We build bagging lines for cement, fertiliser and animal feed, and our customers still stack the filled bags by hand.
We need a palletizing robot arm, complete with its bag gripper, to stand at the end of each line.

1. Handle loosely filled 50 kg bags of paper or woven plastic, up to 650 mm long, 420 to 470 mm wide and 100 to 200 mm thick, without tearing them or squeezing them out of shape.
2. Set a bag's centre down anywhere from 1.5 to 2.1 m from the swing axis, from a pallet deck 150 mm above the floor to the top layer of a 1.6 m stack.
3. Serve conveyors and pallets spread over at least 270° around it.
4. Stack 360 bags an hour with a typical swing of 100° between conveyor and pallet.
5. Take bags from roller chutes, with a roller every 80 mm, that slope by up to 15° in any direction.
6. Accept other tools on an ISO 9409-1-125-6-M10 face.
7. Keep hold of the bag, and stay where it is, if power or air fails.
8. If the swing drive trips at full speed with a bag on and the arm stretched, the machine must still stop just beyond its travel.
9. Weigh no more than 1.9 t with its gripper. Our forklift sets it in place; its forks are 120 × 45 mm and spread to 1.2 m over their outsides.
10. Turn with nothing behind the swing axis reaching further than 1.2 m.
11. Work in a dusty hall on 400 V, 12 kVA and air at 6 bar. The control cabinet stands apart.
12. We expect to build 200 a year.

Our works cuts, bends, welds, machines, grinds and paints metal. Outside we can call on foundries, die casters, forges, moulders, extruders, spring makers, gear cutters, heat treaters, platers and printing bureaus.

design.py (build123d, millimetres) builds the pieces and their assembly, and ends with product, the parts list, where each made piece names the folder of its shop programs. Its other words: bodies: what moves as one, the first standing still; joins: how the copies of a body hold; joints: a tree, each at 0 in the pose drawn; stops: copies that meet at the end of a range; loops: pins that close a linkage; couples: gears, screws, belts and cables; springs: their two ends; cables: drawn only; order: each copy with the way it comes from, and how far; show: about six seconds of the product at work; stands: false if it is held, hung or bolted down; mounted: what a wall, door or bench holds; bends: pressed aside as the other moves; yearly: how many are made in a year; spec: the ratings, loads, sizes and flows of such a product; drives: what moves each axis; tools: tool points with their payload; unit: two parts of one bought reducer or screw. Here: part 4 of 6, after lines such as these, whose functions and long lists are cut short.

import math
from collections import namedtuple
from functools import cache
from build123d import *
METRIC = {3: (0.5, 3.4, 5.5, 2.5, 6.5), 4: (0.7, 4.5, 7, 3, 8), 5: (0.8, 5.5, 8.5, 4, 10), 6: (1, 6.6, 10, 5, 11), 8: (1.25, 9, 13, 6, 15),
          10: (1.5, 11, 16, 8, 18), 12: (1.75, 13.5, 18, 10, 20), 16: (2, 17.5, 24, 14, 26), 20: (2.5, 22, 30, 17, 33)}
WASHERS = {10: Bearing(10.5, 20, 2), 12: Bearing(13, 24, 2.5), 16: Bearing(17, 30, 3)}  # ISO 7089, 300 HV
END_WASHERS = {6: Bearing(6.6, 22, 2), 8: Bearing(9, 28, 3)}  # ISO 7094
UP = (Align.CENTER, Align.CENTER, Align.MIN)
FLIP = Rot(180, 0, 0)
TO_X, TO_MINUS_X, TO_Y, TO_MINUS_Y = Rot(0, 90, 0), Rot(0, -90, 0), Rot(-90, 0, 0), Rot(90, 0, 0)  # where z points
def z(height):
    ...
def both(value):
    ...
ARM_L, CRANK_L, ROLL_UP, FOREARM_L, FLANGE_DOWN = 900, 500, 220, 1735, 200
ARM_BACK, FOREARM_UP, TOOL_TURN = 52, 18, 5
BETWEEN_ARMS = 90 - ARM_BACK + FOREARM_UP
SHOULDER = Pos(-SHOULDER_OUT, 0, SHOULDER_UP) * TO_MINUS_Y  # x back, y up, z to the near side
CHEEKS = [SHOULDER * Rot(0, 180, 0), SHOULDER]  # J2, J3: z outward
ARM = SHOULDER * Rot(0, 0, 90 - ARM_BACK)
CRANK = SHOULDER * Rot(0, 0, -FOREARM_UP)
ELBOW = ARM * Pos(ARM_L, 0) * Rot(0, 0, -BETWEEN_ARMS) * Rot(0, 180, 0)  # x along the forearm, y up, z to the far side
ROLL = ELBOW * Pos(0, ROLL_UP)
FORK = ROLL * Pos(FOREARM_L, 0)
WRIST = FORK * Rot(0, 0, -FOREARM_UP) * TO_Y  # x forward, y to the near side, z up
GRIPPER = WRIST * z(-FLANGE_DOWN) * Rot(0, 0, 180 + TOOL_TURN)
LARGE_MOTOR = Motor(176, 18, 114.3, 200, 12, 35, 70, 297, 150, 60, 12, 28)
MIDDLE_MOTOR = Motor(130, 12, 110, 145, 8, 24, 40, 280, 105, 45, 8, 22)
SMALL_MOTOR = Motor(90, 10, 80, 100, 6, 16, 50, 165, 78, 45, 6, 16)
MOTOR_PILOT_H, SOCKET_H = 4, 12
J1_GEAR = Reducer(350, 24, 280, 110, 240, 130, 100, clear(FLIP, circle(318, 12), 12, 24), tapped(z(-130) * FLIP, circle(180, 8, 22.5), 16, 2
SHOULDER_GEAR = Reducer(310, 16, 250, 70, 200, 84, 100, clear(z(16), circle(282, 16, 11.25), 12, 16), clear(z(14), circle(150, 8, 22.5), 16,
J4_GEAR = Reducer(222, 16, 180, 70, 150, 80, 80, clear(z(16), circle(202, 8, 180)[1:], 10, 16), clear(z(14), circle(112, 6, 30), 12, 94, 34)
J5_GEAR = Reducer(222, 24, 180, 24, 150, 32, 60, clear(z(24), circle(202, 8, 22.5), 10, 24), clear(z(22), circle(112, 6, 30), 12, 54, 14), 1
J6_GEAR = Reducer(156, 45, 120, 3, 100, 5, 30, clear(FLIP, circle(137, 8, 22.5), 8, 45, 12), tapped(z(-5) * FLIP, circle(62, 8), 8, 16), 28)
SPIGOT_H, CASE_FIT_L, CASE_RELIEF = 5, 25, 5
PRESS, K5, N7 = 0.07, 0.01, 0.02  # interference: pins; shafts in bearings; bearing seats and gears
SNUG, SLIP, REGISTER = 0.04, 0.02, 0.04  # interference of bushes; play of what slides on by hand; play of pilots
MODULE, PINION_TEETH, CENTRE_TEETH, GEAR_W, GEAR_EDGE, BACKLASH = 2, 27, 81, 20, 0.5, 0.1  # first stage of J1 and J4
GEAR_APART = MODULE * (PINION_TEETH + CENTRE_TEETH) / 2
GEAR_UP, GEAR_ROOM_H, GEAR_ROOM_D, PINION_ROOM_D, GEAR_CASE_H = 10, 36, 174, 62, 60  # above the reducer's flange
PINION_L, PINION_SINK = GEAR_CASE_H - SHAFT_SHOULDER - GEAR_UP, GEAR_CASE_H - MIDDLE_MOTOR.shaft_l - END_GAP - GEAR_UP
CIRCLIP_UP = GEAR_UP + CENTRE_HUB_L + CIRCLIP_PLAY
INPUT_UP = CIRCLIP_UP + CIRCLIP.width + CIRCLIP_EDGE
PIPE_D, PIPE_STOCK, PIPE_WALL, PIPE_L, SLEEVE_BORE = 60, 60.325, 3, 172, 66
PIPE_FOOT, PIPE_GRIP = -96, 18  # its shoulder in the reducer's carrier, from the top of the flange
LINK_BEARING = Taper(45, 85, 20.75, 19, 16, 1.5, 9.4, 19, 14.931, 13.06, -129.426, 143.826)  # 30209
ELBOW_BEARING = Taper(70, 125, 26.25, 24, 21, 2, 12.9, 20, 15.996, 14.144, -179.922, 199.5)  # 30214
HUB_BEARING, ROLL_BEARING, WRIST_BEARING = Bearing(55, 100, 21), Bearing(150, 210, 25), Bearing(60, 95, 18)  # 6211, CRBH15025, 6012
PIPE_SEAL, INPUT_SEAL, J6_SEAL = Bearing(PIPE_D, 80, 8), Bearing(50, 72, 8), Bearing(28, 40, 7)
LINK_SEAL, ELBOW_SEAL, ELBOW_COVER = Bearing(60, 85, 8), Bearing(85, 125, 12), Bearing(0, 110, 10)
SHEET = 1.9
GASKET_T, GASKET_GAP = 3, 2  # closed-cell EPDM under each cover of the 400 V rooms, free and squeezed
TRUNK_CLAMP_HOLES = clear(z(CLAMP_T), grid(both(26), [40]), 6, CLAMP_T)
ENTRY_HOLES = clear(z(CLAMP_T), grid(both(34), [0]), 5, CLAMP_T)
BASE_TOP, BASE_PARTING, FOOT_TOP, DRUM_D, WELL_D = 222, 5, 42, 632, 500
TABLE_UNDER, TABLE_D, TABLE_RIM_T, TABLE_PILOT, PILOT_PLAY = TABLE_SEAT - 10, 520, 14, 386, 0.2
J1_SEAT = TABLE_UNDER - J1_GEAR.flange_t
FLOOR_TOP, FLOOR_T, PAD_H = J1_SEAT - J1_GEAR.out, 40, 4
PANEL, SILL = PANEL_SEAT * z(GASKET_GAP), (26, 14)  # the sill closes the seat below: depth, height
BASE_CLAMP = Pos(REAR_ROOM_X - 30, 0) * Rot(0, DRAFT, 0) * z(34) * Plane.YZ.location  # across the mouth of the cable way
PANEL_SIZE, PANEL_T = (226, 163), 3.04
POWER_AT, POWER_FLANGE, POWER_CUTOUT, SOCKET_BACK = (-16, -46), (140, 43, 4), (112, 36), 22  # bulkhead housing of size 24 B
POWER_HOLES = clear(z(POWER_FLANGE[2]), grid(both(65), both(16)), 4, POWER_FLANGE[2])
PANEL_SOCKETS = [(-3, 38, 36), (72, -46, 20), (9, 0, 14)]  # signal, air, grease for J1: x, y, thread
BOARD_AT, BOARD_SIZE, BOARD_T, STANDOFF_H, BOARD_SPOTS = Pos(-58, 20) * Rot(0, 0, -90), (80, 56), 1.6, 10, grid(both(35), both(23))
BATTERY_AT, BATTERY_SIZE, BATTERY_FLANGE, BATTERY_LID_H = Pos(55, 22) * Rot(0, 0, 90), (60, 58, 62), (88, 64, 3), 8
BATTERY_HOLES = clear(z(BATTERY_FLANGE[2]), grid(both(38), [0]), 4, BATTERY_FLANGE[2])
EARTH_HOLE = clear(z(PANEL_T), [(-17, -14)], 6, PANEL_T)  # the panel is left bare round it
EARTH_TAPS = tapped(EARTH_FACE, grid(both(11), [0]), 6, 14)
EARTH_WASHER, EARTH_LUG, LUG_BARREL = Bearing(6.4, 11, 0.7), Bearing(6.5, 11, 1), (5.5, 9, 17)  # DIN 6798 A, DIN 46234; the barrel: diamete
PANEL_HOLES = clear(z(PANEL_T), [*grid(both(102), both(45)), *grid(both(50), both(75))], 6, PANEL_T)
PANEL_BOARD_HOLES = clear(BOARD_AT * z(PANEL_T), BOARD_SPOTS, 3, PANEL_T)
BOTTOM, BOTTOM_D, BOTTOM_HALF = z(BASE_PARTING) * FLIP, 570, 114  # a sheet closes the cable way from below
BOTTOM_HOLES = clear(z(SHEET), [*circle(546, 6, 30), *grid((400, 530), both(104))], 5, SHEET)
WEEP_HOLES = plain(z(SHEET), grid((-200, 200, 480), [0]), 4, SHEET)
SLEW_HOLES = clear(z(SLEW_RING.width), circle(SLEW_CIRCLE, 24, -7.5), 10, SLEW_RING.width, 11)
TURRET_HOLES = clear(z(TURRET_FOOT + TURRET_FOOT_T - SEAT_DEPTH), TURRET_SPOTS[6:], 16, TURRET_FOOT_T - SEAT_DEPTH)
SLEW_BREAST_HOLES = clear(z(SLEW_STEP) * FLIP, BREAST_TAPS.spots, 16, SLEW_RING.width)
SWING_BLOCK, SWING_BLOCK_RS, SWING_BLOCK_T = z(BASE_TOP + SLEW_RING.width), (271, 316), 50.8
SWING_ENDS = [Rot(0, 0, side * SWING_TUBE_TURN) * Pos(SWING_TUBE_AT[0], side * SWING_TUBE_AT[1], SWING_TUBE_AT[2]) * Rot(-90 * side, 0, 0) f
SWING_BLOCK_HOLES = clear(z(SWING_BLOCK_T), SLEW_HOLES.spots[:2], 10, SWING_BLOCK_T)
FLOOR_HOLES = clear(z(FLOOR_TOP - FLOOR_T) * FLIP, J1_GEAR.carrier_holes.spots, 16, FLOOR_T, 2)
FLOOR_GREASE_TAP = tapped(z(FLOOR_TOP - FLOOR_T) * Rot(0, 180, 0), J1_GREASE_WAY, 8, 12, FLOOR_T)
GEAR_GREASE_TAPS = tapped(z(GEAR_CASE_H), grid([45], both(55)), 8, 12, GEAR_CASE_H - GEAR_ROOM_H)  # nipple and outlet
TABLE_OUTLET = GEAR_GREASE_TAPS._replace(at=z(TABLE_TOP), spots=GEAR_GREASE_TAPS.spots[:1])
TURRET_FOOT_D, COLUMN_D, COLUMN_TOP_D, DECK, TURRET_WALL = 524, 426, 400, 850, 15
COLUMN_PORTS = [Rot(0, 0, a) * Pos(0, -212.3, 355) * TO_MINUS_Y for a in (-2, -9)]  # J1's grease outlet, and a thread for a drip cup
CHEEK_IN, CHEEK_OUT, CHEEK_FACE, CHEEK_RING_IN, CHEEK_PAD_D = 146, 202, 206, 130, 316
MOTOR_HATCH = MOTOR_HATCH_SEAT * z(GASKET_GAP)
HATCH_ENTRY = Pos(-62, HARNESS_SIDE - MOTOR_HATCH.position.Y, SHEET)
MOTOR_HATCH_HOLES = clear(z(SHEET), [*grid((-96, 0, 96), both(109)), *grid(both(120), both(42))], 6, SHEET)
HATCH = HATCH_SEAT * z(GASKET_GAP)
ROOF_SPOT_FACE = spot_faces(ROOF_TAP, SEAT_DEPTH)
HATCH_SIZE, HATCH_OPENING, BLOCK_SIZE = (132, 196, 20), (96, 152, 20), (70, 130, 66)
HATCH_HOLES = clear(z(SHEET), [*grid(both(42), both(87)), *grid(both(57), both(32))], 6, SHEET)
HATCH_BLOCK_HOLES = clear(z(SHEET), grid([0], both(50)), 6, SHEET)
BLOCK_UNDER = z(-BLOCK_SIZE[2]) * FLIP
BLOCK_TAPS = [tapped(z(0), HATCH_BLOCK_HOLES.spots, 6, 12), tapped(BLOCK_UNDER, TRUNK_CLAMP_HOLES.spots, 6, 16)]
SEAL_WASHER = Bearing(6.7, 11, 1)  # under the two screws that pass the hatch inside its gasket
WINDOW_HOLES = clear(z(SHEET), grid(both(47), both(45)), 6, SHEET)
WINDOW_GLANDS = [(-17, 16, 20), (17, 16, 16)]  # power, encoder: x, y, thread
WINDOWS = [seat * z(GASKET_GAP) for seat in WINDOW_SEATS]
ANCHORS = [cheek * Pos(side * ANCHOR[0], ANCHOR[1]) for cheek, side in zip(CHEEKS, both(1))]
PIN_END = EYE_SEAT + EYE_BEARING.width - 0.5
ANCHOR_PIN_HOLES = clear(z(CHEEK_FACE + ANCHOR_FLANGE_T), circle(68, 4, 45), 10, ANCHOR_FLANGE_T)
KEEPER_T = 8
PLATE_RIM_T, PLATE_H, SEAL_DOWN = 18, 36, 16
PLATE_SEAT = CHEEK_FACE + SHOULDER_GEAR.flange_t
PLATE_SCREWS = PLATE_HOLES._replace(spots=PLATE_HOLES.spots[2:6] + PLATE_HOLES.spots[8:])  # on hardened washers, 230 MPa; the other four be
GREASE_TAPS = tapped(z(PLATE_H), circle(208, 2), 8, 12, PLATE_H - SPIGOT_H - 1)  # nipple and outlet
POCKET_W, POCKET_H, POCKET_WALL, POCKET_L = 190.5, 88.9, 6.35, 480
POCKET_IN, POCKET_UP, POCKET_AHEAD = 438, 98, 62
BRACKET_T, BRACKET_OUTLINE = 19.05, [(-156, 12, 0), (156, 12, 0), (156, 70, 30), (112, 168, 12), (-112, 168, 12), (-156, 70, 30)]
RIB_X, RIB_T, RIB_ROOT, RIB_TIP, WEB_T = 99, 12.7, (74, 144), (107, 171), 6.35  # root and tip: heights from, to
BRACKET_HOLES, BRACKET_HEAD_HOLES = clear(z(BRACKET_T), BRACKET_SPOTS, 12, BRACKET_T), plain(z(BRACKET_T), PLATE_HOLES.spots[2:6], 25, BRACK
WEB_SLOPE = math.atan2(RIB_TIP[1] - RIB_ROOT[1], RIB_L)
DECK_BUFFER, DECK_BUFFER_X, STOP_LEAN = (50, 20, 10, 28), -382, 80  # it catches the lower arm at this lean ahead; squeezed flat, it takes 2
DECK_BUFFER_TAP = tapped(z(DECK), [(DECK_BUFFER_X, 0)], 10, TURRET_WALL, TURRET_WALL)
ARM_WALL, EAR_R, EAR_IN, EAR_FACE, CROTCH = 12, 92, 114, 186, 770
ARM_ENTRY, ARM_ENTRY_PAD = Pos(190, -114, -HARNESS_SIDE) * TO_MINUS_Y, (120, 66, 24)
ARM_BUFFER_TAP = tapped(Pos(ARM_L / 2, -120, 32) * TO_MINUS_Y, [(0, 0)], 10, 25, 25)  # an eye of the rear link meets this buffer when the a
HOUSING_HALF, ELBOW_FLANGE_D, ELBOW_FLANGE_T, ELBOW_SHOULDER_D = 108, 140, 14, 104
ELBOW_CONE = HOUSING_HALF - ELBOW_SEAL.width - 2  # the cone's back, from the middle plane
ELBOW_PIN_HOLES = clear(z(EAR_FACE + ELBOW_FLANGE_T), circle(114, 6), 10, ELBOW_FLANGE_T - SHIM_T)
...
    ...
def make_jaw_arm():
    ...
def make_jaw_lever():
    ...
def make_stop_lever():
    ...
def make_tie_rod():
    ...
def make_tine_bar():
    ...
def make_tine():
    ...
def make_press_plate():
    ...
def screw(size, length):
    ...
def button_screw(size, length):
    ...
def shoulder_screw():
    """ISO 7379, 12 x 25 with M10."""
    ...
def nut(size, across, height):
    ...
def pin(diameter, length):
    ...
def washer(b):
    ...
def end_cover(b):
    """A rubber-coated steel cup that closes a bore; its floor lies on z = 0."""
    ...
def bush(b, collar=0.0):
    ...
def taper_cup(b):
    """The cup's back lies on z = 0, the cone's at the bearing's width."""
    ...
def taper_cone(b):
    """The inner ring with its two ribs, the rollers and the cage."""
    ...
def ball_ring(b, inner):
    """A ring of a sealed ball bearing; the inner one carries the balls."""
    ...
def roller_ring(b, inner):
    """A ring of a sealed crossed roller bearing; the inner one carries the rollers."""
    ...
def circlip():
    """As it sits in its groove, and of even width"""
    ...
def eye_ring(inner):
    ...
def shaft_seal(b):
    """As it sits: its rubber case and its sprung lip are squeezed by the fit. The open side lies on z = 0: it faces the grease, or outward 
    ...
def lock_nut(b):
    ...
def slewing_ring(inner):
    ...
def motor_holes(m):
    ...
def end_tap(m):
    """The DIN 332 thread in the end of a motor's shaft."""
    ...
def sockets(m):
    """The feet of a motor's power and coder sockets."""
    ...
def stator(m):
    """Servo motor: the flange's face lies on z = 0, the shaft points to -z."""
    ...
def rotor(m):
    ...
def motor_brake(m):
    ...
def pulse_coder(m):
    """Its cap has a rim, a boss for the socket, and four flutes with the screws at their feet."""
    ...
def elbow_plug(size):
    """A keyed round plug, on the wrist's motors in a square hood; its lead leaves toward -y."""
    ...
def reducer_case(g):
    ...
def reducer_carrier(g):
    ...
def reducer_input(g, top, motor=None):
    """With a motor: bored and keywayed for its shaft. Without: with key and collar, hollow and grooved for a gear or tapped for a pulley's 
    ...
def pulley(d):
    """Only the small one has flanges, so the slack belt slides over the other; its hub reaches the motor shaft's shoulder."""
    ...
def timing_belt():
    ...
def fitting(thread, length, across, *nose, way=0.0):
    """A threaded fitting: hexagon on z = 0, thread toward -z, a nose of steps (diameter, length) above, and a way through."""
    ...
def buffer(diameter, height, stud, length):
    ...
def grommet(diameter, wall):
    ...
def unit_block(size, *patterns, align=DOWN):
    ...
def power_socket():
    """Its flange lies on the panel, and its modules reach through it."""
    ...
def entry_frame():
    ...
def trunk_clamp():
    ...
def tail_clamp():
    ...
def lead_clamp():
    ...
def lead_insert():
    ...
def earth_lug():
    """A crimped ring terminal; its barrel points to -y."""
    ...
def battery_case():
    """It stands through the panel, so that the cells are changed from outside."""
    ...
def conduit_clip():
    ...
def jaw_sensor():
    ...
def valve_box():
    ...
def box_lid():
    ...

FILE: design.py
def clevis(way):
    """Adds a fork round the origin to the open part, its root toward way * x."""
    extrude(belt([(0, 0, 13), (way * 41, -way * 13, 0), (way * 41, way * 13, 0)]), CLEVIS_W / 2, both=True)
    Box(62, 30, PLATE_T + 0.6, mode=Mode.SUBTRACT)
    Cylinder(CLEVIS_PIN / 2, CLEVIS_W, mode=Mode.SUBTRACT)


@cache
def jaw_cylinder():
    """From its rear pivot along +x; the rod is out."""
    start, end = CYLINDER_BODY
    with BuildPart() as part:
        clevis(1)
        add(Plane.YZ * prism(oblong(CYLINDER_W, CYLINDER_W, 7), start, end))
        add(Plane.YZ * rod(24, 35, start))
        with Locations(OPEN_SWITCH):
            Box(*CYLINDER_SWITCH, align=UP)
        add([Plane.YZ * rod(CYLINDER_BORE, end - 34 - STROKE, end - 20), Plane.YZ * rod(PISTON_ROD + 0.1, end - 21, end)], mode=Mode.SUBTRACT)
    return part.part


@cache
def jaw_piston_rod():
    piston = CYLINDER_BODY[1] - 20 - CYLINDER_L
    with BuildPart() as part:
        clevis(-1)
        add([Plane.YZ * rod(PISTON_ROD, piston, -35), Plane.YZ * rod(CYLINDER_BORE - 0.1, piston - 14, piston)])
    return part.part


def press_cylinder():
    """From its flange under the yoke; it reaches up into the stem, and its hexagon rod can't turn."""
    (low, high), (d, length) = PRESS_BODY, PRESS_FITTING
    with BuildPart() as part:
        add(rod(PRESS_BARREL, low, high))
        extrude(oblong(45, 176, 6), -8)
        add([port * rod(d, -length - 2, 0) for port in PRESS_PORTS])
        add(z(PRESS_PORT_ZS[1]) * TO_MINUS_X * rod(d + 2, 0, d / 2 + 0.2 - PRESS_HOSE_X))
        add(rod(PRESS_BORE, *PRESS_CHAMBER), mode=Mode.SUBTRACT)
        for port, height, end in zip(PRESS_PORTS, PRESS_PORT_ZS, PRESS_CHAMBER):
            add(z(height) * TO_MINUS_X * rod(PRESS_WAY, PRESS_BORE / 2 - 5, 2 - port.position.X), mode=Mode.SUBTRACT)
            add([rod(PRESS_WAY - 1, *sorted((height, end)), 3 - PRESS_BORE / 2), port * rod(PRESS_WAY - 1, -length, 0)], mode=Mode.SUBTRACT)
        with BuildSketch():
            RegularPolygon(9.05, 6)
        extrude(amount=low, mode=Mode.SUBTRACT)
        drill(PRESS_FLANGE_HOLES)
    return part.part


def press_rod():
    foot, piston = PRESS_Z - BEAM_TOP, PRESS_BODY[0] + 20 + PRESS_STROKE
    with BuildPart() as part:
        with BuildSketch(Plane.XY.offset(foot)):
            RegularPolygon(9, 6)
        extrude(amount=piston - foot)
        add([rod(31.9, piston, piston + 14), prism(oblong(24, 56, 4), foot, foot + 12)])
        drill(PRESS_FOOT_TAPS)
    return part.part


# ================================================================ places
BOARD = PANEL * BOARD_AT * z(-STANDOFF_H) * FLIP
POWER_SOCKET = PANEL * Pos(*POWER_AT, PANEL_T)
SIGNAL_SOCKET, AIR_INLET, GREASE_INLET = (PANEL * Pos(x, y, PANEL_T) for x, y, _ in PANEL_SOCKETS)
J1_FRAME = z(J1_SEAT)
J4_FRAME = ELBOW * J4_SEAT
J5_FRAME, J6_FRAME = FORK * z(FORK_FACE), WRIST * z(J6_SEAT)
SHOULDER_FRAMES = [cheek * z(CHEEK_FACE) for cheek in CHEEKS]
PLATES = [cheek * z(PLATE_SEAT) for cheek in CHEEKS]
GEAR_CASES = [z(TABLE_UNDER), J4_FRAME * z(J4_GEAR.flange_t)]
BELT_PLATE = J5_FRAME * Pos(J5_MOTOR_X, 0)
ADAPTER_FRAME, FLANGE_FRAME = WRIST * z(ADAPTER_FROM), WRIST * z(-FLANGE_DOWN) * Rot(0, 0, 180 + TOOL_TURN)
MOTORS = {LARGE_MOTOR: [plate * z(PLATE_H) for plate in PLATES],  # J2, J3
          MIDDLE_MOTOR: [case * Pos(-GEAR_APART, 0, GEAR_CASE_H) for case in GEAR_CASES],  # J1, J4
          SMALL_MOTOR: [BELT_PLATE * FLIP, ADAPTER_FRAME * z(ADAPTER_H)]}  # J5, J6
SOCKET_TURNS = {LARGE_MOTOR: (0, 0), MIDDLE_MOTOR: (90, 270), SMALL_MOTOR: (90, -90)}
PLUG_TURNS = {LARGE_MOTOR: ((0, -90), (0, 90)), MIDDLE_MOTOR: ((-90, -90), (0, -70)), SMALL_MOTOR: ((90, -90), (-90, -90))}
STATORS = {m: [place * Rot(0, 0, a) for place, a in zip(places, SOCKET_TURNS[m])] for m, places in MOTORS.items()}
PLUGS = {m: [place * socket * Rot(0, 0, a) for place, turns in zip(places, PLUG_TURNS[m]) for socket, a in zip(sockets(m), turns)] for m, places in STATORS.items()}
POCKET_FEET = [plate * z(PLATE_RIM_T) for plate in PLATES]
BATTERY = PANEL * BATTERY_AT * z(PANEL_T)
EARTH = PANEL * Pos(*EARTH_HOLE.spots[0])
EARTH_POINTS = [*seats(z(0), EARTH_TAPS), EARTH * FLIP]  # the supply's core, and the two ends of the strap
EARTH_LUGS = [point * z(EARTH_WASHER.width) for point in EARTH_POINTS]
TRUNK_CLAMPS = [BASE_CLAMP, HATCH * BLOCK_UNDER]
GREASE_PORTS = [*(seats(plate, GREASE_TAPS) for plate in PLATES), (GREASE_INLET * z(5), COLUMN_PORTS[0]), seats(GEAR_CASES[1], GEAR_GREASE_TAPS)]  # J2, J3, J1, J4
GREASE_FITTINGS = [*seats(z(0), FLOOR_GREASE_TAP, TABLE_OUTLET), COLUMN_PORTS[0] * FLIP * z(TURRET_WALL + 0.6)]
PINIONS = [case * Pos(-GEAR_APART, 0, GEAR_UP) for case in GEAR_CASES]
PULLEYS = [FORK * Pos(x, 0, PULLEY_FROM) for x in (J5_MOTOR_X, 0)]
ENTRIES = [MOTOR_HATCH * HATCH_ENTRY, ARM * ARM_ENTRY]
POWER_GLANDS, SIGNAL_GLANDS = ([window * Pos(x, y, SHEET) for window in WINDOWS] for x, y, _ in WINDOW_GLANDS)
ELBOW_PINS = [ARM * ear for ear in EARS]

LINK = CRANK * Pos(CRANK_L, 0, LINK_NEAR + LINK_W / 2) * Rot(0, 0, BETWEEN_ARMS)
LINK_EYES = [LINK * FLIP, LINK * Pos(ARM_L, 0)]  # z points from each pin's head to its nut
LINK_PINS = [CRANK * CRANK_PIN_FACE * FLIP, ELBOW * TAIL_PIN_FACE * FLIP]
LINK_BEARINGS = [eye * side * z(LINK_CONE - LINK_BEARING.width) for eye in LINK_EYES for side in (FLIP, z(0))]
NIPPLES = [*(inlet for inlet, _ in GREASE_PORTS), *(seats(p, ELBOW_GREASE_TAP)[0] for p in ELBOW_PINS), *(seats(eye * z(LINK_W / 2), LINK_CAP_TAP)[0] for eye in LINK_EYES)]
EYES = [place * out for can, out in zip(BALANCERS, (FLIP, z(0))) for place in (can * TO_X, can * z(BALANCER_L) * TO_MINUS_X * FLIP)]  # z outward
PIN_ENDS = [frame * z(PIN_END + 0.5) for pair in zip(ELBOW_PINS, ANCHORS) for frame in pair]
WEIGHT_STUDS = [CRANK * Pos(*spot) for spot in WEIGHT_HOLES.spots]
POSTS = [ROLL * Pos(x, POST_FROM, -PAD_FACE - PROFILE / 2) * TO_Y * Rot(0, 0, 90) for x in POST_X]
BARS = [ROLL * Pos(x, BAR_UP, -PAD_FACE) for x in POST_X]
CLIPS = [ROLL * Pos(x, BAR_UP + PROFILE / 2, CLIP_SIDE) * TO_Y for x in POST_X]
NEAR_CHEEK = FORK * FLIP
OUTRIGGER_SEATS = [[p for frame in frames for p in seats(frame, holes)] for frames, holes in ((POSTS, POST_HOLES), (POSTS, POST_BAR_HOLE), (BARS, BAR_CLIP_HOLE))]
BOX = GRIPPER * Pos(BOX_X, 0, BEAM_TOP)
VALVE = BOX * Pos(0, VALVE_Y, BOX_WALL)
GLAND = Pos(BOX_SIZE[0] / 2, *GLAND_AT) * TO_X
TRAY = GRIPPER * z(BEAM_TOP - TRAY_T)
STEM_FOOT = GRIPPER * z(YOKE_TOP) * FLIP
SLIDERS = [half * Pos(SLIDER_X, 0) * Rot(0, 0, a) for half in HALVES for a in (180, 0)]
END_BAR_FRAME = GRIPPER * Pos(END_BAR_X, 0, END_BAR_Z)


def upright(*ys):
    """Places for the gripper's upright plates at these y, in both halves."""
    return [half * Pos(0, y) * TO_MINUS_Y for half in HALVES for y in ys]


def outward(spot, y):
    """Places at both ends of a rod across the gripper, z outward, in both halves."""
    return [half * Pos(spot[0], 0, spot[1]) * way * z(y) for half in HALVES for way in (TO_MINUS_Y, TO_Y)]


JAW_CYLINDERS = [plate * Pos(*CYLINDER_FOOT) * Rot(0, 0, CYLINDER_SLOPE) for plate in upright(-CYLINDER_Y)]
CLEVISES = [place * Pos(x, 0) for place in JAW_CYLINDERS for x in (0, CYLINDER_L)]
BUFFER_SEATS = [seats(half * z(CROSS_UNDER), CROSS_BUFFER_TAP)[0] for half in HALVES]
STAY_OUT = STAY_Y + PLATE_T / 2 + THIN_T
SENSOR_Y = CROSS_SIZE[1] / 2 + PLATE_T / 2

if __name__ == "__main__":
    assembly = Compound(children=[
        z(0) * make_base(),  # Base-1
        z(BASE_TOP) * slewing_ring(False),  # Slewing outer ring-1
        z(BASE_TOP) * slewing_ring(True),  # Slewing inner ring-1
        *[p * screw(10, 60) for p in seats(z(BASE_TOP), SLEW_HOLES)[2:]],  # Slewing ring screw
        SWING_BLOCK * make_swing_stop(),  # Swing stop-1
        *[SWING_BLOCK * end * make_swing_buffer() for end in SWING_ENDS],  # Swing buffer
        *[SWING_BLOCK * Pos(*spot) * make_shear_sleeve() for spot in SWING_BLOCK_HOLES.spots],  # Shear sleeve
        *[p * screw(10, 120) for p in seats(SWING_BLOCK, SWING_BLOCK_HOLES)],  # Swing stop screw
        BOTTOM * make_bottom_cover(),  # Bottom cover-1
        *[BOTTOM * Pos(*spot) * pin(20, -2) for spot in WEEP_HOLES.spots],  # Drain filter
        *[p * button_screw(5, 12) for p in seats(BOTTOM, BOTTOM_HOLES)],  # Bottom cover screw
        PANEL * make_connector_panel(),  # Connector panel-1
        PANEL * z(-GASKET_T) * make_panel_gasket(),  # Panel gasket-1
        *[p * screw(6, 16) for p in seats(PANEL, PANEL_HOLES)],  # Panel screw
        *[p * trunk_clamp() for p in TRUNK_CLAMPS],  # Trunk clamp
        *[p * screw(6, 30) for clamp in TRUNK_CLAMPS for p in seats(clamp, TRUNK_CLAMP_HOLES)],  # Trunk clamp screw
        POWER_SOCKET * power_socket(),  # Power socket-1
        *[p * screw(4, 12) for p in seats(POWER_SOCKET, POWER_HOLES)],  # Power socket screw
        SIGNAL_SOCKET * fitting(36, SOCKET_BACK, 44, (40, 22)),  # Signal socket-1
        AIR_INLET * fitting(20, SOCKET_BACK, 24, (20, 14), way=12),  # Air inlet-1
        GREASE_INLET * fitting(14, SOCKET_BACK, 19, way=8),  # Grease bulkhead-1
        *[POWER_SOCKET * Pos(*spot, -PANEL_T - 3.2) * nut(4, 7, 3.2) for spot in POWER_HOLES.spots],  # Power socket nut
        SIGNAL_SOCKET * z(-PANEL_T - 6) * nut(36, 44, 6),  # Signal socket nut-1
        AIR_INLET * z(-PANEL_T - 6) * nut(20, 24, 6),  # Air inlet nut-1
        GREASE_INLET * z(-PANEL_T - 6) * nut(14, 19, 6),  # Grease bulkhead nut-1
        *[p * fitting(8, 7, 12, (10, 8), way=4) for p in GREASE_FITTINGS],  # Grease fitting
        *[p * washer(EARTH_WASHER) for p in EARTH_POINTS],  # Earth washer
        *[p * earth_lug() for p in EARTH_LUGS],  # Earth lug
        *[p * z(EARTH_LUG.width) * screw(6, 12) for p in EARTH_LUGS[:2]],  # Earth screw
        EARTH_LUGS[2] * z(EARTH_LUG.width) * screw(6, 20),  # Earth stud-1
        *[EARTH * z(PANEL_T + h) * nut(6, 10, 5.2) for h in (0, 5.2)],  # Earth nut
        BATTERY * battery_case(),  # Battery box-1
        *[p * screw(4, 10) for p in seats(BATTERY, BATTERY_HOLES)],  # Battery screw
        *[BATTERY * Pos(*spot, -PANEL_T - 3.2) * nut(4, 7, 3.2) for spot in BATTERY_HOLES.spots],  # Battery nut
        *[PANEL * BOARD_AT * Pos(*spot, -STANDOFF_H) * nut(3, 5.5, STANDOFF_H) for spot in BOARD_SPOTS],  # Standoff
        BOARD * make_battery_board(),  # Battery board-1
        *[p * screw(3, 8) for p in seats(PANEL, PANEL_BOARD_HOLES)],  # Standoff screw
        *[PANEL * BOARD_AT * Pos(*spot, -STANDOFF_H - BOARD_T) * FLIP * screw(3, 6) for spot in BOARD_SPOTS],  # Board screw
        J1_FRAME * reducer_case(J1_GEAR),  # J1 reducer case-1
        J1_FRAME * reducer_carrier(J1_GEAR),  # J1 reducer carrier-1
        J1_FRAME * reducer_input(J1_GEAR, J1_GEAR.flange_t + INPUT_UP),  # J1 reducer input-1
        *[p * screw(12, 40) for p in seats(J1_FRAME, J1_GEAR.case_holes)],  # J1 case screw
        *[p * screw(16, 60) for p in seats(z(0), FLOOR_HOLES)],  # J1 carrier screw
        z(0) * make_table(),  # Table-1
        *[case * z(GEAR_UP + GEAR_W) * FLIP * make_centre_gear() for case in GEAR_CASES],  # Centre gear
        *[case * z(CIRCLIP_UP) * circlip() for case in GEAR_CASES],  # Gear circlip
        *[p * make_pinion() for p in PINIONS],  # Pinion
        *[p * z(PINION_SINK) * FLIP * washer(END_WASHERS[8]) for p in PINIONS],  # Pinion washer
        *[p * z(PINION_SINK - END_WASHERS[8].width) * FLIP * button_screw(8, 20) for p in PINIONS],  # Pinion screw
        *[case * z(PIPE_FOOT) * make_cable_pipe() for case in GEAR_CASES],  # Cable pipe
        *[case * z(PIPE_FOOT + PIPE_L) * make_pipe_liner() for case in GEAR_CASES],  # Pipe liner
        z(FLOOR_TOP - SPIGOT_H) * FLIP * make_pipe_liner(),  # Pipe liner-3
        *[case * z(GEAR_CASE_H - PIPE_SEAL.width - 1) * shaft_seal(PIPE_SEAL) for case in GEAR_CASES],  # Pipe seal
        *[p * stator(MIDDLE_MOTOR) for p in STATORS[MIDDLE_MOTOR]],  # Middle motor stator
        *[p * rotor(MIDDLE_MOTOR) for p in MOTORS[MIDDLE_MOTOR]],  # Middle motor rotor
        *[p * motor_brake(MIDDLE_MOTOR) for p in STATORS[MIDDLE_MOTOR]],  # Middle motor brake
        *[p * pulse_coder(MIDDLE_MOTOR) for p in STATORS[MIDDLE_MOTOR]],  # Middle motor encoder
        *[p * elbow_plug(MIDDLE_MOTOR.plug) for p in PLUGS[MIDDLE_MOTOR]],  # Middle motor plug
        *[p * screw(8, 25) for motor in MOTORS[MIDDLE_MOTOR] for p in seats(motor, motor_holes(MIDDLE_MOTOR))],  # Middle motor screw
        z(0) * make_turret(),  # Turret-1
        *[p * washer(WASHERS[16]) for p in seats(z(0), TURRET_HOLES)],  # Turret washer
        *[p * z(WASHERS[16].width) * screw(16, 70) for p in seats(z(0), TURRET_HOLES)],  # Turret screw
        *[p * screw(16, 90) for p in seats(z(BASE_TOP), SLEW_BREAST_HOLES)],  # Breast screw
        HATCH * make_turret_hatch(),  # Turret hatch-1
        HATCH * unit_block(BLOCK_SIZE, *BLOCK_TAPS),  # Harness connector block-1
        HATCH * z(-GASKET_T) * make_hatch_gasket(),  # Hatch gasket-1
        *[p * washer(SEAL_WASHER) for p in seats(HATCH, HATCH_BLOCK_HOLES)],  # Sealing washer
        *[p * screw(6, 12) for p in seats(HATCH, HATCH_HOLES) + seats(HATCH * z(SEAL_WASHER.width), HATCH_BLOCK_HOLES)],  # Hatch screw
        MOTOR_HATCH * z(-GASKET_T) * make_motor_hatch_gasket(),  # Motor hatch gasket-1
        MOTOR_HATCH * make_motor_hatch(),  # Motor hatch-1
        *[p * entry_frame() for p in ENTRIES],  # Harness grommet
        *[p * screw(5, 25) for entry in ENTRIES for p in seats(entry, ENTRY_HOLES)],  # Harness grommet screw
        *[ENTRIES[0] * Pos(*spot, -SHEET - 4.7) * nut(5, 8, 4.7) for spot in ENTRY_HOLES.spots],  # Harness grommet nut
        *[p * screw(6, 12) for p in seats(MOTOR_HATCH, MOTOR_HATCH_HOLES)],  # Motor hatch screw
        *[window * make_window_cover() for window in WINDOWS],  # Window cover
        *[window * z(-GASKET_T) * make_window_gasket() for window in WINDOWS],  # Window gasket
        *[p * fitting(20, 10, 24, (22, 14), way=13) for p in POWER_GLANDS],  # Power gland
        *[p * z(-SHEET - 6) * nut(20, 24, 6) for p in POWER_GLANDS],  # Power gland nut
        *[p * fitting(16, 10, 20, (18, 12), way=7) for p in SIGNAL_GLANDS],  # Signal gland
        *[p * z(-SHEET - 6) * nut(16, 20, 6) for p in SIGNAL_GLANDS],  # Signal gland nut
        *[p * screw(6, 12) for window in WINDOWS for p in seats(window, WINDOW_HOLES)],  # Window screw
        *[p * buffer(*DECK_BUFFER) for p in seats(z(0), DECK_BUFFER_TAP) + seats(ARM, ARM_BUFFER_TAP)],  # Deck buffer
        *[p * reducer_case(SHOULDER_GEAR) for p in SHOULDER_FRAMES],  # Shoulder reducer case
        *[p * z(CHEEK_FACE) * reducer_carrier(SHOULDER_GEAR) for p in (ARM * FLIP, CRANK)],  # Shoulder reducer carrier
        *[p * reducer_input(SHOULDER_GEAR, SHOULDER_GEAR.flange_t + PLATE_H - 6, LARGE_MOTOR) for p in SHOULDER_FRAMES],  # Shoulder reducer input
        *[p * screw(16, 90) for hub in (ARM * FLIP, CRANK) for p in seats(hub * z(CHEEK_FACE), SHOULDER_GEAR.carrier_holes)],  # Shoulder carrier screw
        *[plate * make_motor_plate() for plate in PLATES],  # Motor plate
        *[plate * z(PLATE_H - SEAL_DOWN) * shaft_seal(INPUT_SEAL) for plate in PLATES],  # Input seal
        *[p * washer(WASHERS[12]) for plate in PLATES for p in seats(plate, PLATE_SCREWS)],  # Motor plate washer
        *[p * z(WASHERS[12].width) * screw(12, 60) for plate in PLATES for p in seats(plate, PLATE_SCREWS)],  # Motor plate screw
        *[inlet * fitting(8, 7, 9, (4, 4), (6.5, 4), way=2) for inlet in NIPPLES],  # Grease nipple
        *[outlet * fitting(8, 8, 12) for _, outlet in GREASE_PORTS],  # Grease plug
        *[p * stator(LARGE_MOTOR) for p in STATORS[LARGE_MOTOR]],  # Large motor stator
        *[p * rotor(LARGE_MOTOR) for p in MOTORS[LARGE_MOTOR]],  # Large motor rotor
        *[p * motor_brake(LARGE_MOTOR) for p in STATORS[LARGE_MOTOR]],  # Large motor brake
        *[p * pulse_coder(LARGE_MOTOR) for p in STATORS[LARGE_MOTOR]],  # Large motor encoder
        *[p * elbow_plug(LARGE_MOTOR.plug) for p in PLUGS[LARGE_MOTOR]],  # Large motor plug
        *[p * screw(12, 35) for motor in MOTORS[LARGE_MOTOR] for p in seats(motor, motor_holes(LARGE_MOTOR))],  # Large motor screw
        *[foot * make_pocket_foot() for foot in POCKET_FEET],  # Pocket foot
        *[foot * Pos(x, 0, BRACKET_T) * TO_MINUS_X * make_pocket_rib() for foot in POCKET_FEET for x in both(RIB_X)],  # Pocket rib
        *[foot * Pos(0, RIB_ROOT[1], BRACKET_T) * TO_MINUS_X * Rot(0, 0, math.degrees(WEB_SLOPE)) * TO_Y * make_pocket_web() for foot in POCKET_FEET],  # Pocket web
        *[SHOULDER * Pos(-POCKET_AHEAD, POCKET_UP + POCKET_H / 2, side) * TO_X * make_fork_pocket() for side in both(POCKET_IN + POCKET_W / 2)],  # Fork pocket
        *[p * screw(12, 80) for foot in POCKET_FEET for p in seats(foot, BRACKET_HOLES)],  # Pocket screw
        *[anchor * make_anchor_pin() for anchor in ANCHORS],  # Anchor pin
        *[p * screw(10, 30) for anchor in ANCHORS for p in seats(anchor, ANCHOR_PIN_HOLES)],  # Anchor pin screw
        ARM * make_lower_arm(),  # Lower arm-1
        ARM * make_hub_pin(),  # Hub pin-1
        CRANK * z(CRANK_HUB_IN) * ball_ring(HUB_BEARING, True),  # Hub bearing inner ring-1
        CRANK * z(CRANK_HUB_IN) * ball_ring(HUB_BEARING, False),  # Hub bearing outer ring-1
        CRANK * make_crank(),  # Crank-1
        CRANK * z(WEB_OUT) * make_outer_weight(),  # Outer weight-1
        *[CRANK * z(h) * make_counterweight() for h in (WEB_IN - WEIGHT_T, WEB_IN - 2 * WEIGHT_T)],  # Counterweight
        *[p * z(WEB_OUT + WEIGHT_STUD_IN) * pin(20, -WEIGHT_STUD_L) for p in WEIGHT_STUDS],  # Weight stud
        *[p * z(WEB_IN - 2 * WEIGHT_T - 18) * nut(20, 30, 18) for p in WEIGHT_STUDS],  # Weight nut
        LINK * make_rear_link(),  # Rear link-1
        *[p * make_link_pin() for p in LINK_PINS],  # Link pin
        *[p * screw(8, 25) for frame in LINK_PINS for p in seats(frame, LINK_PIN_HOLES)],  # Link pin screw
        *[eye * z(-LINK_W / 2 - LINK_GAP) * make_link_spacer() for eye in LINK_EYES],  # Link spacer
        *[eye * z(1 - LINK_W / 2) * shaft_seal(LINK_SEAL) for eye in LINK_EYES],  # Link seal
        *[p * taper_cup(LINK_BEARING) for p in LINK_BEARINGS],  # Link bearing cup
        *[p * taper_cone(LINK_BEARING) for p in LINK_BEARINGS],  # Link bearing cone
        *[eye * z(LINK_CONE) * lock_nut(LOCK_NUT) for eye in LINK_EYES],  # Lock nut
        *[eye * z(LINK_W / 2) * make_link_cap() for eye in LINK_EYES],  # Link cap
        *[p * screw(3, 30) for eye in LINK_EYES for p in seats(eye * z(LINK_W / 2), LINK_CAP_HOLES)],  # Link cap screw
        *[p * make_elbow_pin() for p in ELBOW_PINS],  # Elbow pin
        *[p * z(EAR_FACE) * make_elbow_shim() for p in ELBOW_PINS],  # Elbow shim
        *[p * screw(10, 35) for frame in ELBOW_PINS for p in seats(frame, ELBOW_PIN_HOLES)],  # Elbow pin screw
        *[p * z(ELBOW_CONE - ELBOW_BEARING.width) * taper_cup(ELBOW_BEARING) for p in ELBOW_PINS],  # Elbow bearing cup
        *[p * z(ELBOW_CONE - ELBOW_BEARING.width) * taper_cone(ELBOW_BEARING) for p in ELBOW_PINS],  # Elbow bearing cone
        *[p * z(HOUSING_HALF - 1) * FLIP * shaft_seal(ELBOW_SEAL) for p in ELBOW_PINS],  # Elbow seal
        *[p * z(ELBOW_COVER_IN) * end_cover(ELBOW_COVER) for p in ELBOW_PINS],  # Elbow end cover
        *[p * make_balancer_eye() for p in EYES],  # Balancer eye
        *[p * eye_ring(False) for p in EYES],  # Eye bearing outer ring
        *[p * eye_ring(True) for p in EYES],  # Eye bearing inner ring
        *[p * make_keeper() for p in PIN_ENDS],  # Keeper
        *[p * z(KEEPER_T) * screw(12, 25) for p in PIN_ENDS],  # Keeper screw
        *[can * z(EYE_FOOT) * make_balancer_head() for can in BALANCERS],  # Balancer head
        *[p * fitting(12, 12, 17) for can in BALANCERS for p in seats(can * z(EYE_FOOT), JACK_TAPS)],  # Jack plug
        *[can * z(EYE_FOOT + 12) * make_guide_bar() for can in BALANCERS],  # Guide bar
        *[can * z(CAN_FROM) * make_balancer_tube() for can in BALANCERS],  # Balancer tube
        *[p * screw(8, 20) for can in BALANCERS for p in seats(can * z(CAN_FROM), *CAN_HOLES)],  # Balancer screw
        *[can * z(CAN_FROM + CAN_L) * make_balancer_cap() for can in BALANCERS],  # Balancer cap
        *[can * z(CAN_FROM + CAN_L + CAP_T - ROD_BUSH.width) * bush(ROD_BUSH) for can in BALANCERS],  # Rod bush
        *[can * z(ROD_FROM) * make_pull_rod() for can in BALANCERS],  # Pull rod
        *[can * z(ROD_FROM) * bush(GUIDE_BUSH) for can in BALANCERS],  # Guide bush
        *[can * z(ROD_FROM + PISTON_ON) * make_piston() for can in BALANCERS],  # Piston
        *[can * z(ROD_FROM + PISTON_ON - PISTON_NUT.width) * lock_nut(PISTON_NUT) for can in BALANCERS],  # Piston nut
        *[can * z(SPRING_FROM) * make_outer_spring() for can in BALANCERS],  # Outer spring
        *[can * z(SPRING_FROM) * make_inner_spring() for can in BALANCERS],  # Inner spring
        ELBOW * make_elbow_housing(),  # Elbow housing-1
        ELBOW * JUNCTION * unit_block(JUNCTION_SIZE, JUNCTION_HOLES, align=UP),  # Conduit junction-1
        *[p * screw(6, 20) for p in seats(ELBOW * JUNCTION, JUNCTION_HOLES)],  # Junction screw
        *[ELBOW * at * tail_clamp() for at in TAIL_CLAMPS],  # Tail clamp
        *[p * screw(6, 70) for at in TAIL_CLAMPS for p in seats(ELBOW * at, TAIL_CLAMP_HOLES)],  # Tail clamp screw
        J4_FRAME * reducer_case(J4_GEAR),  # J4 reducer case-1
        J4_FRAME * Rot(0, 0, -45) * reducer_carrier(J4_GEAR),  # J4 reducer carrier-1
        J4_FRAME * reducer_input(J4_GEAR, J4_GEAR.flange_t + INPUT_UP),  # J4 reducer input-1
        *[p * screw(12, 80) for p in seats(J4_FRAME * Rot(0, 0, -45), J4_GEAR.carrier_holes)],  # J4 carrier screw
        GEAR_CASES[1] * make_gear_case(),  # Gear case-1
        *[p * washer(WASHERS[10]) for p in seats(GEAR_CASES[1], GEAR_CASE_HOLES)],  # Gear case washer
        *[p * z(WASHERS[10].width) * screw(10, 80) for p in seats(GEAR_CASES[1], GEAR_CASE_HOLES)],  # Gear case screw
        ROLL * TO_X * z(BARREL_FRONT - ROLL_BEARING.width) * roller_ring(ROLL_BEARING, False),  # Roll bearing outer ring-1
        ROLL * TO_X * z(BARREL_FRONT - ROLL_BEARING.width) * roller_ring(ROLL_BEARING, True),  # Roll bearing inner ring-1
        ROLL * TO_X * make_roll_shaft(),  # Roll shaft-1
        *[p * screw(10, 40) for p in seats(ROLL * TO_X, ROLL_HOLES)],  # Roll shaft screw
        ROLL * make_forearm(),  # Forearm-1
        ROLL * HAND_HOLE * make_forearm_cover(),  # Forearm cover-1
        *[p * button_screw(5, 12) for p in seats(ROLL * HAND_HOLE, HAND_COVER_HOLES)],  # Forearm cover screw
        *[p * screw(8, 12) for p in seats(ROLL, PAD_SPOT_FACES) + seats(ELBOW, NEAR_PAD_SPOT_FACES) + seats(z(0), ROOF_SPOT_FACE)],  # Pad screw
        *[p * make_outrigger_post() for p in POSTS],  # Outrigger post
        *[p * make_outrigger_bar() for p in BARS],  # Outrigger bar

        *[p * z(POST_PIN_HOLES.depth) * pin(BAR_PIN[0] + SNUG, -BAR_PIN[1]) for bar in BARS for p in seats(bar, BAR_PIN_HOLES)],  # Bar pin
        *[p * washer(END_WASHERS[8]) for places in OUTRIGGER_SEATS for p in places],  # Outrigger washer
        *[p * z(END_WASHERS[8].width) * screw(8, 45) for p in OUTRIGGER_SEATS[0]],  # Outrigger screw
        *[p * z(END_WASHERS[8].width) * screw(8, 50) for p in OUTRIGGER_SEATS[1]],  # Bar screw
        *[p * conduit_clip() for p in CLIPS],  # Conduit clip
        *[p * z(END_WASHERS[8].width) * screw(8, 45) for p in OUTRIGGER_SEATS[2]],  # Clip screw
        FORK * make_fork(),  # Fork-1
        *[p * washer(WASHERS[12]) for p in seats(FORK, FORK_HOLES)],  # Fork washer
        *[p * z(WASHERS[12].width) * screw(12, 45) for p in seats(FORK, FORK_HOLES)],  # Fork screw
        FORK * CROTCH_COVER * make_crotch_cover(),  # Crotch cover-1
        *[p * screw(6, 12) for p in seats(FORK * CROTCH_COVER, CROTCH_HOLES)],  # Crotch cover screw
        NEAR_CHEEK * z(FORK_FACE) * make_cable_cover(),  # Cable cover-1
        *[p * screw(6, 30) for p in seats(NEAR_CHEEK * z(FORK_FACE), NEAR_COVER_HOLES)],  # Cable cover screw
        J5_FRAME * make_belt_cover(),  # Belt cover-1
        *[p * screw(6, 50) for p in seats(J5_FRAME, FAR_COVER_HOLES)],  # Belt cover screw
        BELT_PLATE * make_belt_plate(),  # Belt plate-1
        *[p * screw(8, 25) for p in seats(BELT_PLATE, J5_PLATE_HOLES)],  # Belt plate screw
        PULLEYS[0] * pulley(PULLEY_DS[0]),  # Motor pulley-1
        PULLEYS[1] * pulley(PULLEY_DS[1]),  # Reducer pulley-1
        *[p * z(PULLEY_W) * washer(END_WASHERS[6]) for p in PULLEYS],  # Pulley washer
        *[p * z(PULLEY_W + END_WASHERS[6].width) * button_screw(6, 16) for p in PULLEYS],  # Pulley screw
        FORK * z(PULLEY_FROM + PULLEY_W / 2) * timing_belt(),  # Timing belt-1
        J5_FRAME * reducer_case(J5_GEAR),  # J5 reducer case-1
        J5_FRAME * Rot(0, 0, -FOREARM_UP) * reducer_carrier(J5_GEAR),  # J5 reducer carrier-1
        J5_FRAME * reducer_input(J5_GEAR, J5_INPUT_TOP),  # J5 reducer input-1
        *[p * screw(10, 45) for p in seats(J5_FRAME, J5_GEAR.case_holes)],  # J5 case screw
        *[p * screw(12, 60) for p in seats(J5_FRAME * Rot(0, 0, -FOREARM_UP), J5_GEAR.carrier_holes)],  # J5 carrier screw
        NEAR_CHEEK * z(FORK_FACE - WRIST_BEARING.width) * ball_ring(WRIST_BEARING, False),  # Wrist bearing outer ring-1
        NEAR_CHEEK * z(FORK_FACE - WRIST_BEARING.width) * ball_ring(WRIST_BEARING, True),  # Wrist bearing inner ring-1
        NEAR_CHEEK * make_trunnion(),  # Trunnion-1
        NEAR_CHEEK * z(FORK_FACE + TRUNNION.outside[-1][1]) * make_coil_drum(),  # Coil drum-1
        NEAR_CHEEK * z(LEAD_INSERT_AT) * lead_insert(),  # Lead insert-1
        FORK * LEAD_CLAMP * lead_clamp(),  # Lead clamp-1
        *[p * screw(4, 30) for p in seats(FORK * LEAD_CLAMP, LEAD_CLAMP_HOLES)],  # Lead clamp screw
        WRIST * make_wrist_housing(),  # Wrist housing-1
        *[p * stator(SMALL_MOTOR) for p in STATORS[SMALL_MOTOR]],  # Small motor stator
        *[p * rotor(SMALL_MOTOR) for p in MOTORS[SMALL_MOTOR]],  # Small motor rotor
        *[p * motor_brake(SMALL_MOTOR) for p in STATORS[SMALL_MOTOR]],  # Small motor brake
        *[p * pulse_coder(SMALL_MOTOR) for p in STATORS[SMALL_MOTOR]],  # Small motor encoder
        *[p * elbow_plug(SMALL_MOTOR.plug) for p in PLUGS[SMALL_MOTOR]],  # Small motor plug
        *[p * screw(6, 20) for motor in MOTORS[SMALL_MOTOR] for p in seats(motor, motor_holes(SMALL_MOTOR))],  # Small motor screw
        ADAPTER_FRAME * make_wrist_adapter(),  # Wrist adapter-1
        ADAPTER_FRAME * z(ADAPTER_H - SEAL_DOWN) * shaft_seal(J6_SEAL),  # J6 seal-1
        *[p * screw(8, 25) for p in seats(ADAPTER_FRAME, ADAPTER_HOLES)],  # Adapter screw
        J6_FRAME * reducer_case(J6_GEAR),  # J6 reducer case-1
        J6_FRAME * Rot(0, 0, TOOL_TURN) * reducer_carrier(J6_GEAR),  # J6 reducer carrier-1
        J6_FRAME * reducer_input(J6_GEAR, J6_GEAR.flange_t + ADAPTER_H - 6, SMALL_MOTOR),  # J6 reducer input-1
        *[p * screw(8, 45) for p in seats(J6_FRAME, J6_GEAR.case_holes)],  # J6 case screw
        FLANGE_FRAME * make_tool_flange(),  # Tool flange-1
        *[p * screw(8, 20) for p in seats(FLANGE_FRAME, TOOL_FLANGE_HOLES)],  # Tool flange screw
        *[GRIPPER * Pos(*TOOL_DOWEL[0], h) * pin(10, 24) for h in (-10, YOKE_TOP - MOUNT_T)],  # Tool dowel
        GRIPPER * make_stem_flange(),  # Stem flange-1
        STEM_FOOT * make_stem_foot(),  # Stem foot-1
        GRIPPER * z(YOKE_TOP + MOUNT_T) * make_stem(),  # Stem-1
        *[p * screw(10, 25) for p in seats(GRIPPER, MOUNT_HOLES)],  # Stem screw
        *[p * screw(10, 30) for p in seats(GRIPPER * z(BEAM_TOP), YOKE_STEM_HOLES)],  # Yoke screw
        GRIPPER * z(BEAM_TOP) * make_yoke(),  # Yoke-1
        *[GRIPPER * Pos(0, y, BEAM_Z) * make_beam() for y in both(BEAM_Y)],  # Beam
        *[p * screw(10, 35) for p in seats(GRIPPER * z(BEAM_TOP), YOKE_HOLES)],  # Beam screw
        END_BAR_FRAME * make_end_bar(),  # End bar-1
        *[p * screw(8, 40) for p in seats(END_BAR_FRAME, END_BAR_HOLES)],  # End bar screw
        TRAY * make_tray(),  # Tray-1
        *[p * screw(6, 12) for p in seats(TRAY, *TRAY_HOLES[:2])],  # Tray screw
        BOX * valve_box(),  # Valve box-1
        BOX * Pos(*HOSE_HOLE[1:], -TRAY_T) * grommet(HOSE_HOLE[0], TRAY_T + BOX_WALL),  # Hose grommet-1
        VALVE * unit_block(VALVE_SIZE, VALVE_TAPS, align=UP),  # Valve terminal-1
        *[p * screw(6, 16) for p in seats(TRAY, TRAY_HOLES[2])],  # Valve screw
        BOX * GLAND * fitting(40, 12, 46, (38, 14), way=CONDUIT_D + 1),  # Conduit gland-1
        BOX * GLAND * z(-BOX_WALL - 6) * nut(40, 46, 6),  # Gland nut-1
        BOX * BOX_VENT * fitting(BOX_VENT_D, 10, 24, (22, 4)),  # Box vent-1
        BOX * BOX_VENT * z(-BOX_WALL - 6) * nut(BOX_VENT_D, 24, 6),  # Box vent nut-1
        BOX * z(BOX_SIZE[2]) * box_lid(),  # Box lid-1
        *[p * screw(4, 16) for p in seats(BOX * z(BOX_SIZE[2]), LID_HOLES)],  # Lid screw
        GRIPPER * z(BEAM_TOP) * press_cylinder(),  # Press cylinder-1
        GRIPPER * z(BEAM_TOP) * press_rod(),  # Press rod-1
        *[p * screw(6, 20) for p in seats(GRIPPER * z(BEAM_TOP), PRESS_FLANGE_HOLES)],  # Press cylinder screw
        GRIPPER * z(PRESS_Z - PRESS_T) * make_press_plate(),  # Press plate-1
        *[p * button_screw(6, 16) for p in seats(GRIPPER * z(PRESS_Z - PRESS_T), PRESS_HOLES)],  # Press plate screw
        *[p * make_slider() for p in SLIDERS],  # Slider
        *[p * Pos(0, BEAM_Y, BEAM_TOP) * make_slider_cap() for p in SLIDERS],  # Slider cap
        *[p * screw(6, 30) for slider in SLIDERS for p in seats(slider * Pos(0, BEAM_Y, BEAM_TOP), SLIDER_CAP_HOLES)],  # Slider clamp screw
        *[half * z(CROSS_UNDER) * make_cross_plate() for half in HALVES],  # Cross plate
        *[p * screw(8, 30) for half in HALVES for p in seats(half * z(CROSS_UNDER), CROSS_SLIDER_HOLES)],  # Slider screw
        *[p * screw(6, 25) for half in HALVES for p in seats(half * z(CROSS_UNDER), CROSS_HANGER_HOLES)],  # Hanger screw
        *[p * screw(6, 30) for half in HALVES for p in seats(half * z(CROSS_UNDER), CROSS_STAY_HOLES)],  # Stay lug screw
        *[p * screw(6, 30) for half in HALVES for p in seats(half * z(CROSS_UNDER), CROSS_LUG_HOLES)],  # Cylinder lug screw
        *[p * make_hanger() for p in upright(*both(HANGER_Y))],  # Hanger
        *[p * bush(JAW_BUSH, BUSH_COLLAR) for p in outward(PIVOT, HANGER_Y - THICK_T / 2)],  # Jaw bush
        *[p * make_cylinder_lug() for p in upright(-CYLINDER_Y)],  # Cylinder lug
        *[p * make_stay_lug() for p in upright(*both(STAY_Y))],  # Stay lug
        *[p * make_stay_link() for p in upright(*(y + dy for y in both(STAY_Y) for dy in both((PLATE_T + THIN_T) / 2)))],  # Stay link
        *[p * make_stay() for p in upright(*both(STAY_Y))],  # Stay
        *[p * Pos(*KNEE) * make_knee_rod() for p in upright(0)],  # Knee rod
        *[p * screw(12, 45) for p in outward(KNEE, STAY_OUT)],  # Knee screw
        *[p * screw(12, 40) for p in outward(STAY_TOP, STAY_OUT)],  # Stay screw
        *[p * nut(12, 18, 10.8) for p in outward(STAY_TOP, KNEE_ROD_L / 2 - 10.8)],  # Stay nut
        *[half * Plane.YZ.offset(SIDE_X - SIDE_T).location * make_side_plate() for half in HALVES],  # Side plate
        *[p * button_screw(6, 16) for half in HALVES for p in seats(half * Plane.YZ.offset(SIDE_X - SIDE_T).location, SIDE_HOLES)],  # Side plate screw
        *[p * make_sensor_post() for p in upright(SENSOR_Y)],  # Sensor post
        *[p * screw(6, 25) for post in upright(SENSOR_Y) for p in seats(post, SENSOR_POST_HOLES)],  # Sensor post screw
        *[p * Pos(*SENSOR_AT, PLATE_T / 2) * jaw_sensor() for p in upright(SENSOR_Y)],  # Jaw sensor
        *[p * screw(4, 20) for post in upright(SENSOR_Y) for p in seats(post, SENSOR_HOLES)],  # Sensor screw
        *[p * z(BUFFER_OUT) * buffer(*JAW_BUFFER) for p in BUFFER_SEATS],  # Jaw buffer
        *[p * nut(8, 13, 6.8) for p in BUFFER_SEATS],  # Buffer nut
        *[p * Pos(*PIVOT) * make_jaw_shaft() for p in upright(0)],  # Jaw shaft
        *[p * make_jaw_arm() for p in upright(*both(JAW_ARM_Y))],  # Jaw arm
        *[p * make_jaw_lever() for p in upright(-CYLINDER_Y)],  # Jaw lever
        *[p * make_stop_lever() for p in upright(STOP_Y)],  # Stop lever
        *[p * Pos(*PIVOT) * STOP_PIN * z(-STOP_R) * pin(6 + PRESS, 2 * STOP_R) for p in upright(STOP_Y)],  # Stop lever pin
        *[p * Pos(*EAR) * make_tie_rod() for p in upright(0)],  # Tie rod
        *[p * screw(10, 30) for p in outward(EAR, JAW_ARM_Y + PLATE_T / 2)],  # Tie rod screw
        *[half * Pos(TINE_X, 0, TINE_BAR_Z) * make_tine_bar() for half in HALVES],  # Tine bar
        *[half * Pos(0, y) * make_tine() for half in HALVES for y in TINE_YS],  # Tine
        *[p * screw(8, 12) for half in HALVES for p in seats(half * Pos(TINE_X, 0, TINE_BAR_Z), TINE_SCREW_HOLES)],  # Tine screw
        *[p * jaw_cylinder() for p in JAW_CYLINDERS],  # Jaw cylinder
        *[p * Pos(CYLINDER_L, 0) * jaw_piston_rod() for p in JAW_CYLINDERS],  # Jaw piston rod
        *[p * FLIP * z(CLEVIS_W / 2) * shoulder_screw() for p in CLEVISES],  # Clevis screw
        *[p * z(CLEVIS_W / 2) * nut(10, 16, 8.4) for p in CLEVISES],  # Clevis nut
    ])


# ================================================================ the product
def xyz(place, *at):
    return [round(v, 4) for v in (place * Pos(*at) if at else place).position]


def way(place, *direction):
    """A direction of a frame; its z if none is given."""
    return [round(v, 6) for v in ((place * Pos(*(direction or (0, 0, 1)))).position - place.position).normalized()]


def n(name, count=1, lot=1):
    """The names of the lot-th run of count copies."""
    return [f"{name}-{(lot - 1) * count + k + 1}" for k in range(count)]


def each(k, *names):
    return [f"{name}-{k}" for name in names]


def made(material, finish, *names):
    return {name: {"folder": name.lower().replace(" ", "_"), "material": material, "finish": finish} for name in names}


def standard(size, *names):
    return {name: {"bought": size, "finish": "blackened steel"} for name in names}


def bought(name, material, finish, grams, threads=(), **more):
    return {"bought": name, "material": material, "finish": finish, "grams": grams, **({"threads": list(threads)} if threads else {}), **more}


def thread(place, d, pitch, length, male=False):
    return [{"male": male, "d": d, "pitch": pitch, "from": xyz(place), "to": xyz(place, 0, 0, length)}]


def taps(holes):
    return [t for place in seats(z(0), holes) for t in thread(place, holes.d, METRIC[holes.d][0], -holes.depth)]


def motor_parts(size, m, name, cap, kg):
    power, coder = (thread(socket, m.plug, 1, SOCKET_H, True) for socket in sockets(m))
    return {f"{size} motor stator": bought(name, "steel", BLACK, 600 * kg, power), f"{size} motor rotor": bought(name, "steel", "steel", 280 * kg, taps(end_tap(m))),
            f"{size} motor brake": bought(name, "steel", "zinc steel", 100 * kg), f"{size} motor encoder": bought(name, "PBT-GF30", cap, 20 * kg, coder),
            f"{size} motor plug": bought(f"keyed circular elbow plug M{m.plug}", "zinc", BLACK, 4 * m.plug, thread(z(0), m.plug, 1, SOCKET_H))}


def reducer_parts(joint, g, name, kg, input_g, input_threads=()):
    return {f"{joint} reducer case": bought(name, "steel", BLACK, 400 * kg), f"{joint} reducer input": bought(name, "steel", "ground steel", input_g, input_threads),
            f"{joint} reducer carrier": bought(name, "steel", "blackened steel", 570 * kg, taps(g.carrier_holes) if g.carrier_holes.kind == "tap" else ())}


def rings(outer, inner, name, grams, outer_share=0.5):
    return {part: bought(name, "bearing steel 100Cr6", "ground steel", round(grams * share)) for part, share in ((outer, outer_share), (inner, 1 - outer_share))}


def panel_part(part, its_nut, name, material, finish, grams, d, length, inside=()):
    return {part: bought(name, material, finish, grams, [*thread(z(0), d, 1.5, -length, True), *inside]),
            its_nut: bought(f"panel nut M{d}x1.5", material, finish, d // 3, thread(z(0), d, 1.5, 6))}


def seal(b):
    return bought(f"shaft seal {b.bore} x {b.outer} x {b.width}", "rubber NBR", "black rubber", round(b.outer * b.width / 22))


YELLOW, BLACK = "#d2ab1e paint", "#1b1c20 paint"
BODIES, JOINS = {"base": []}, []
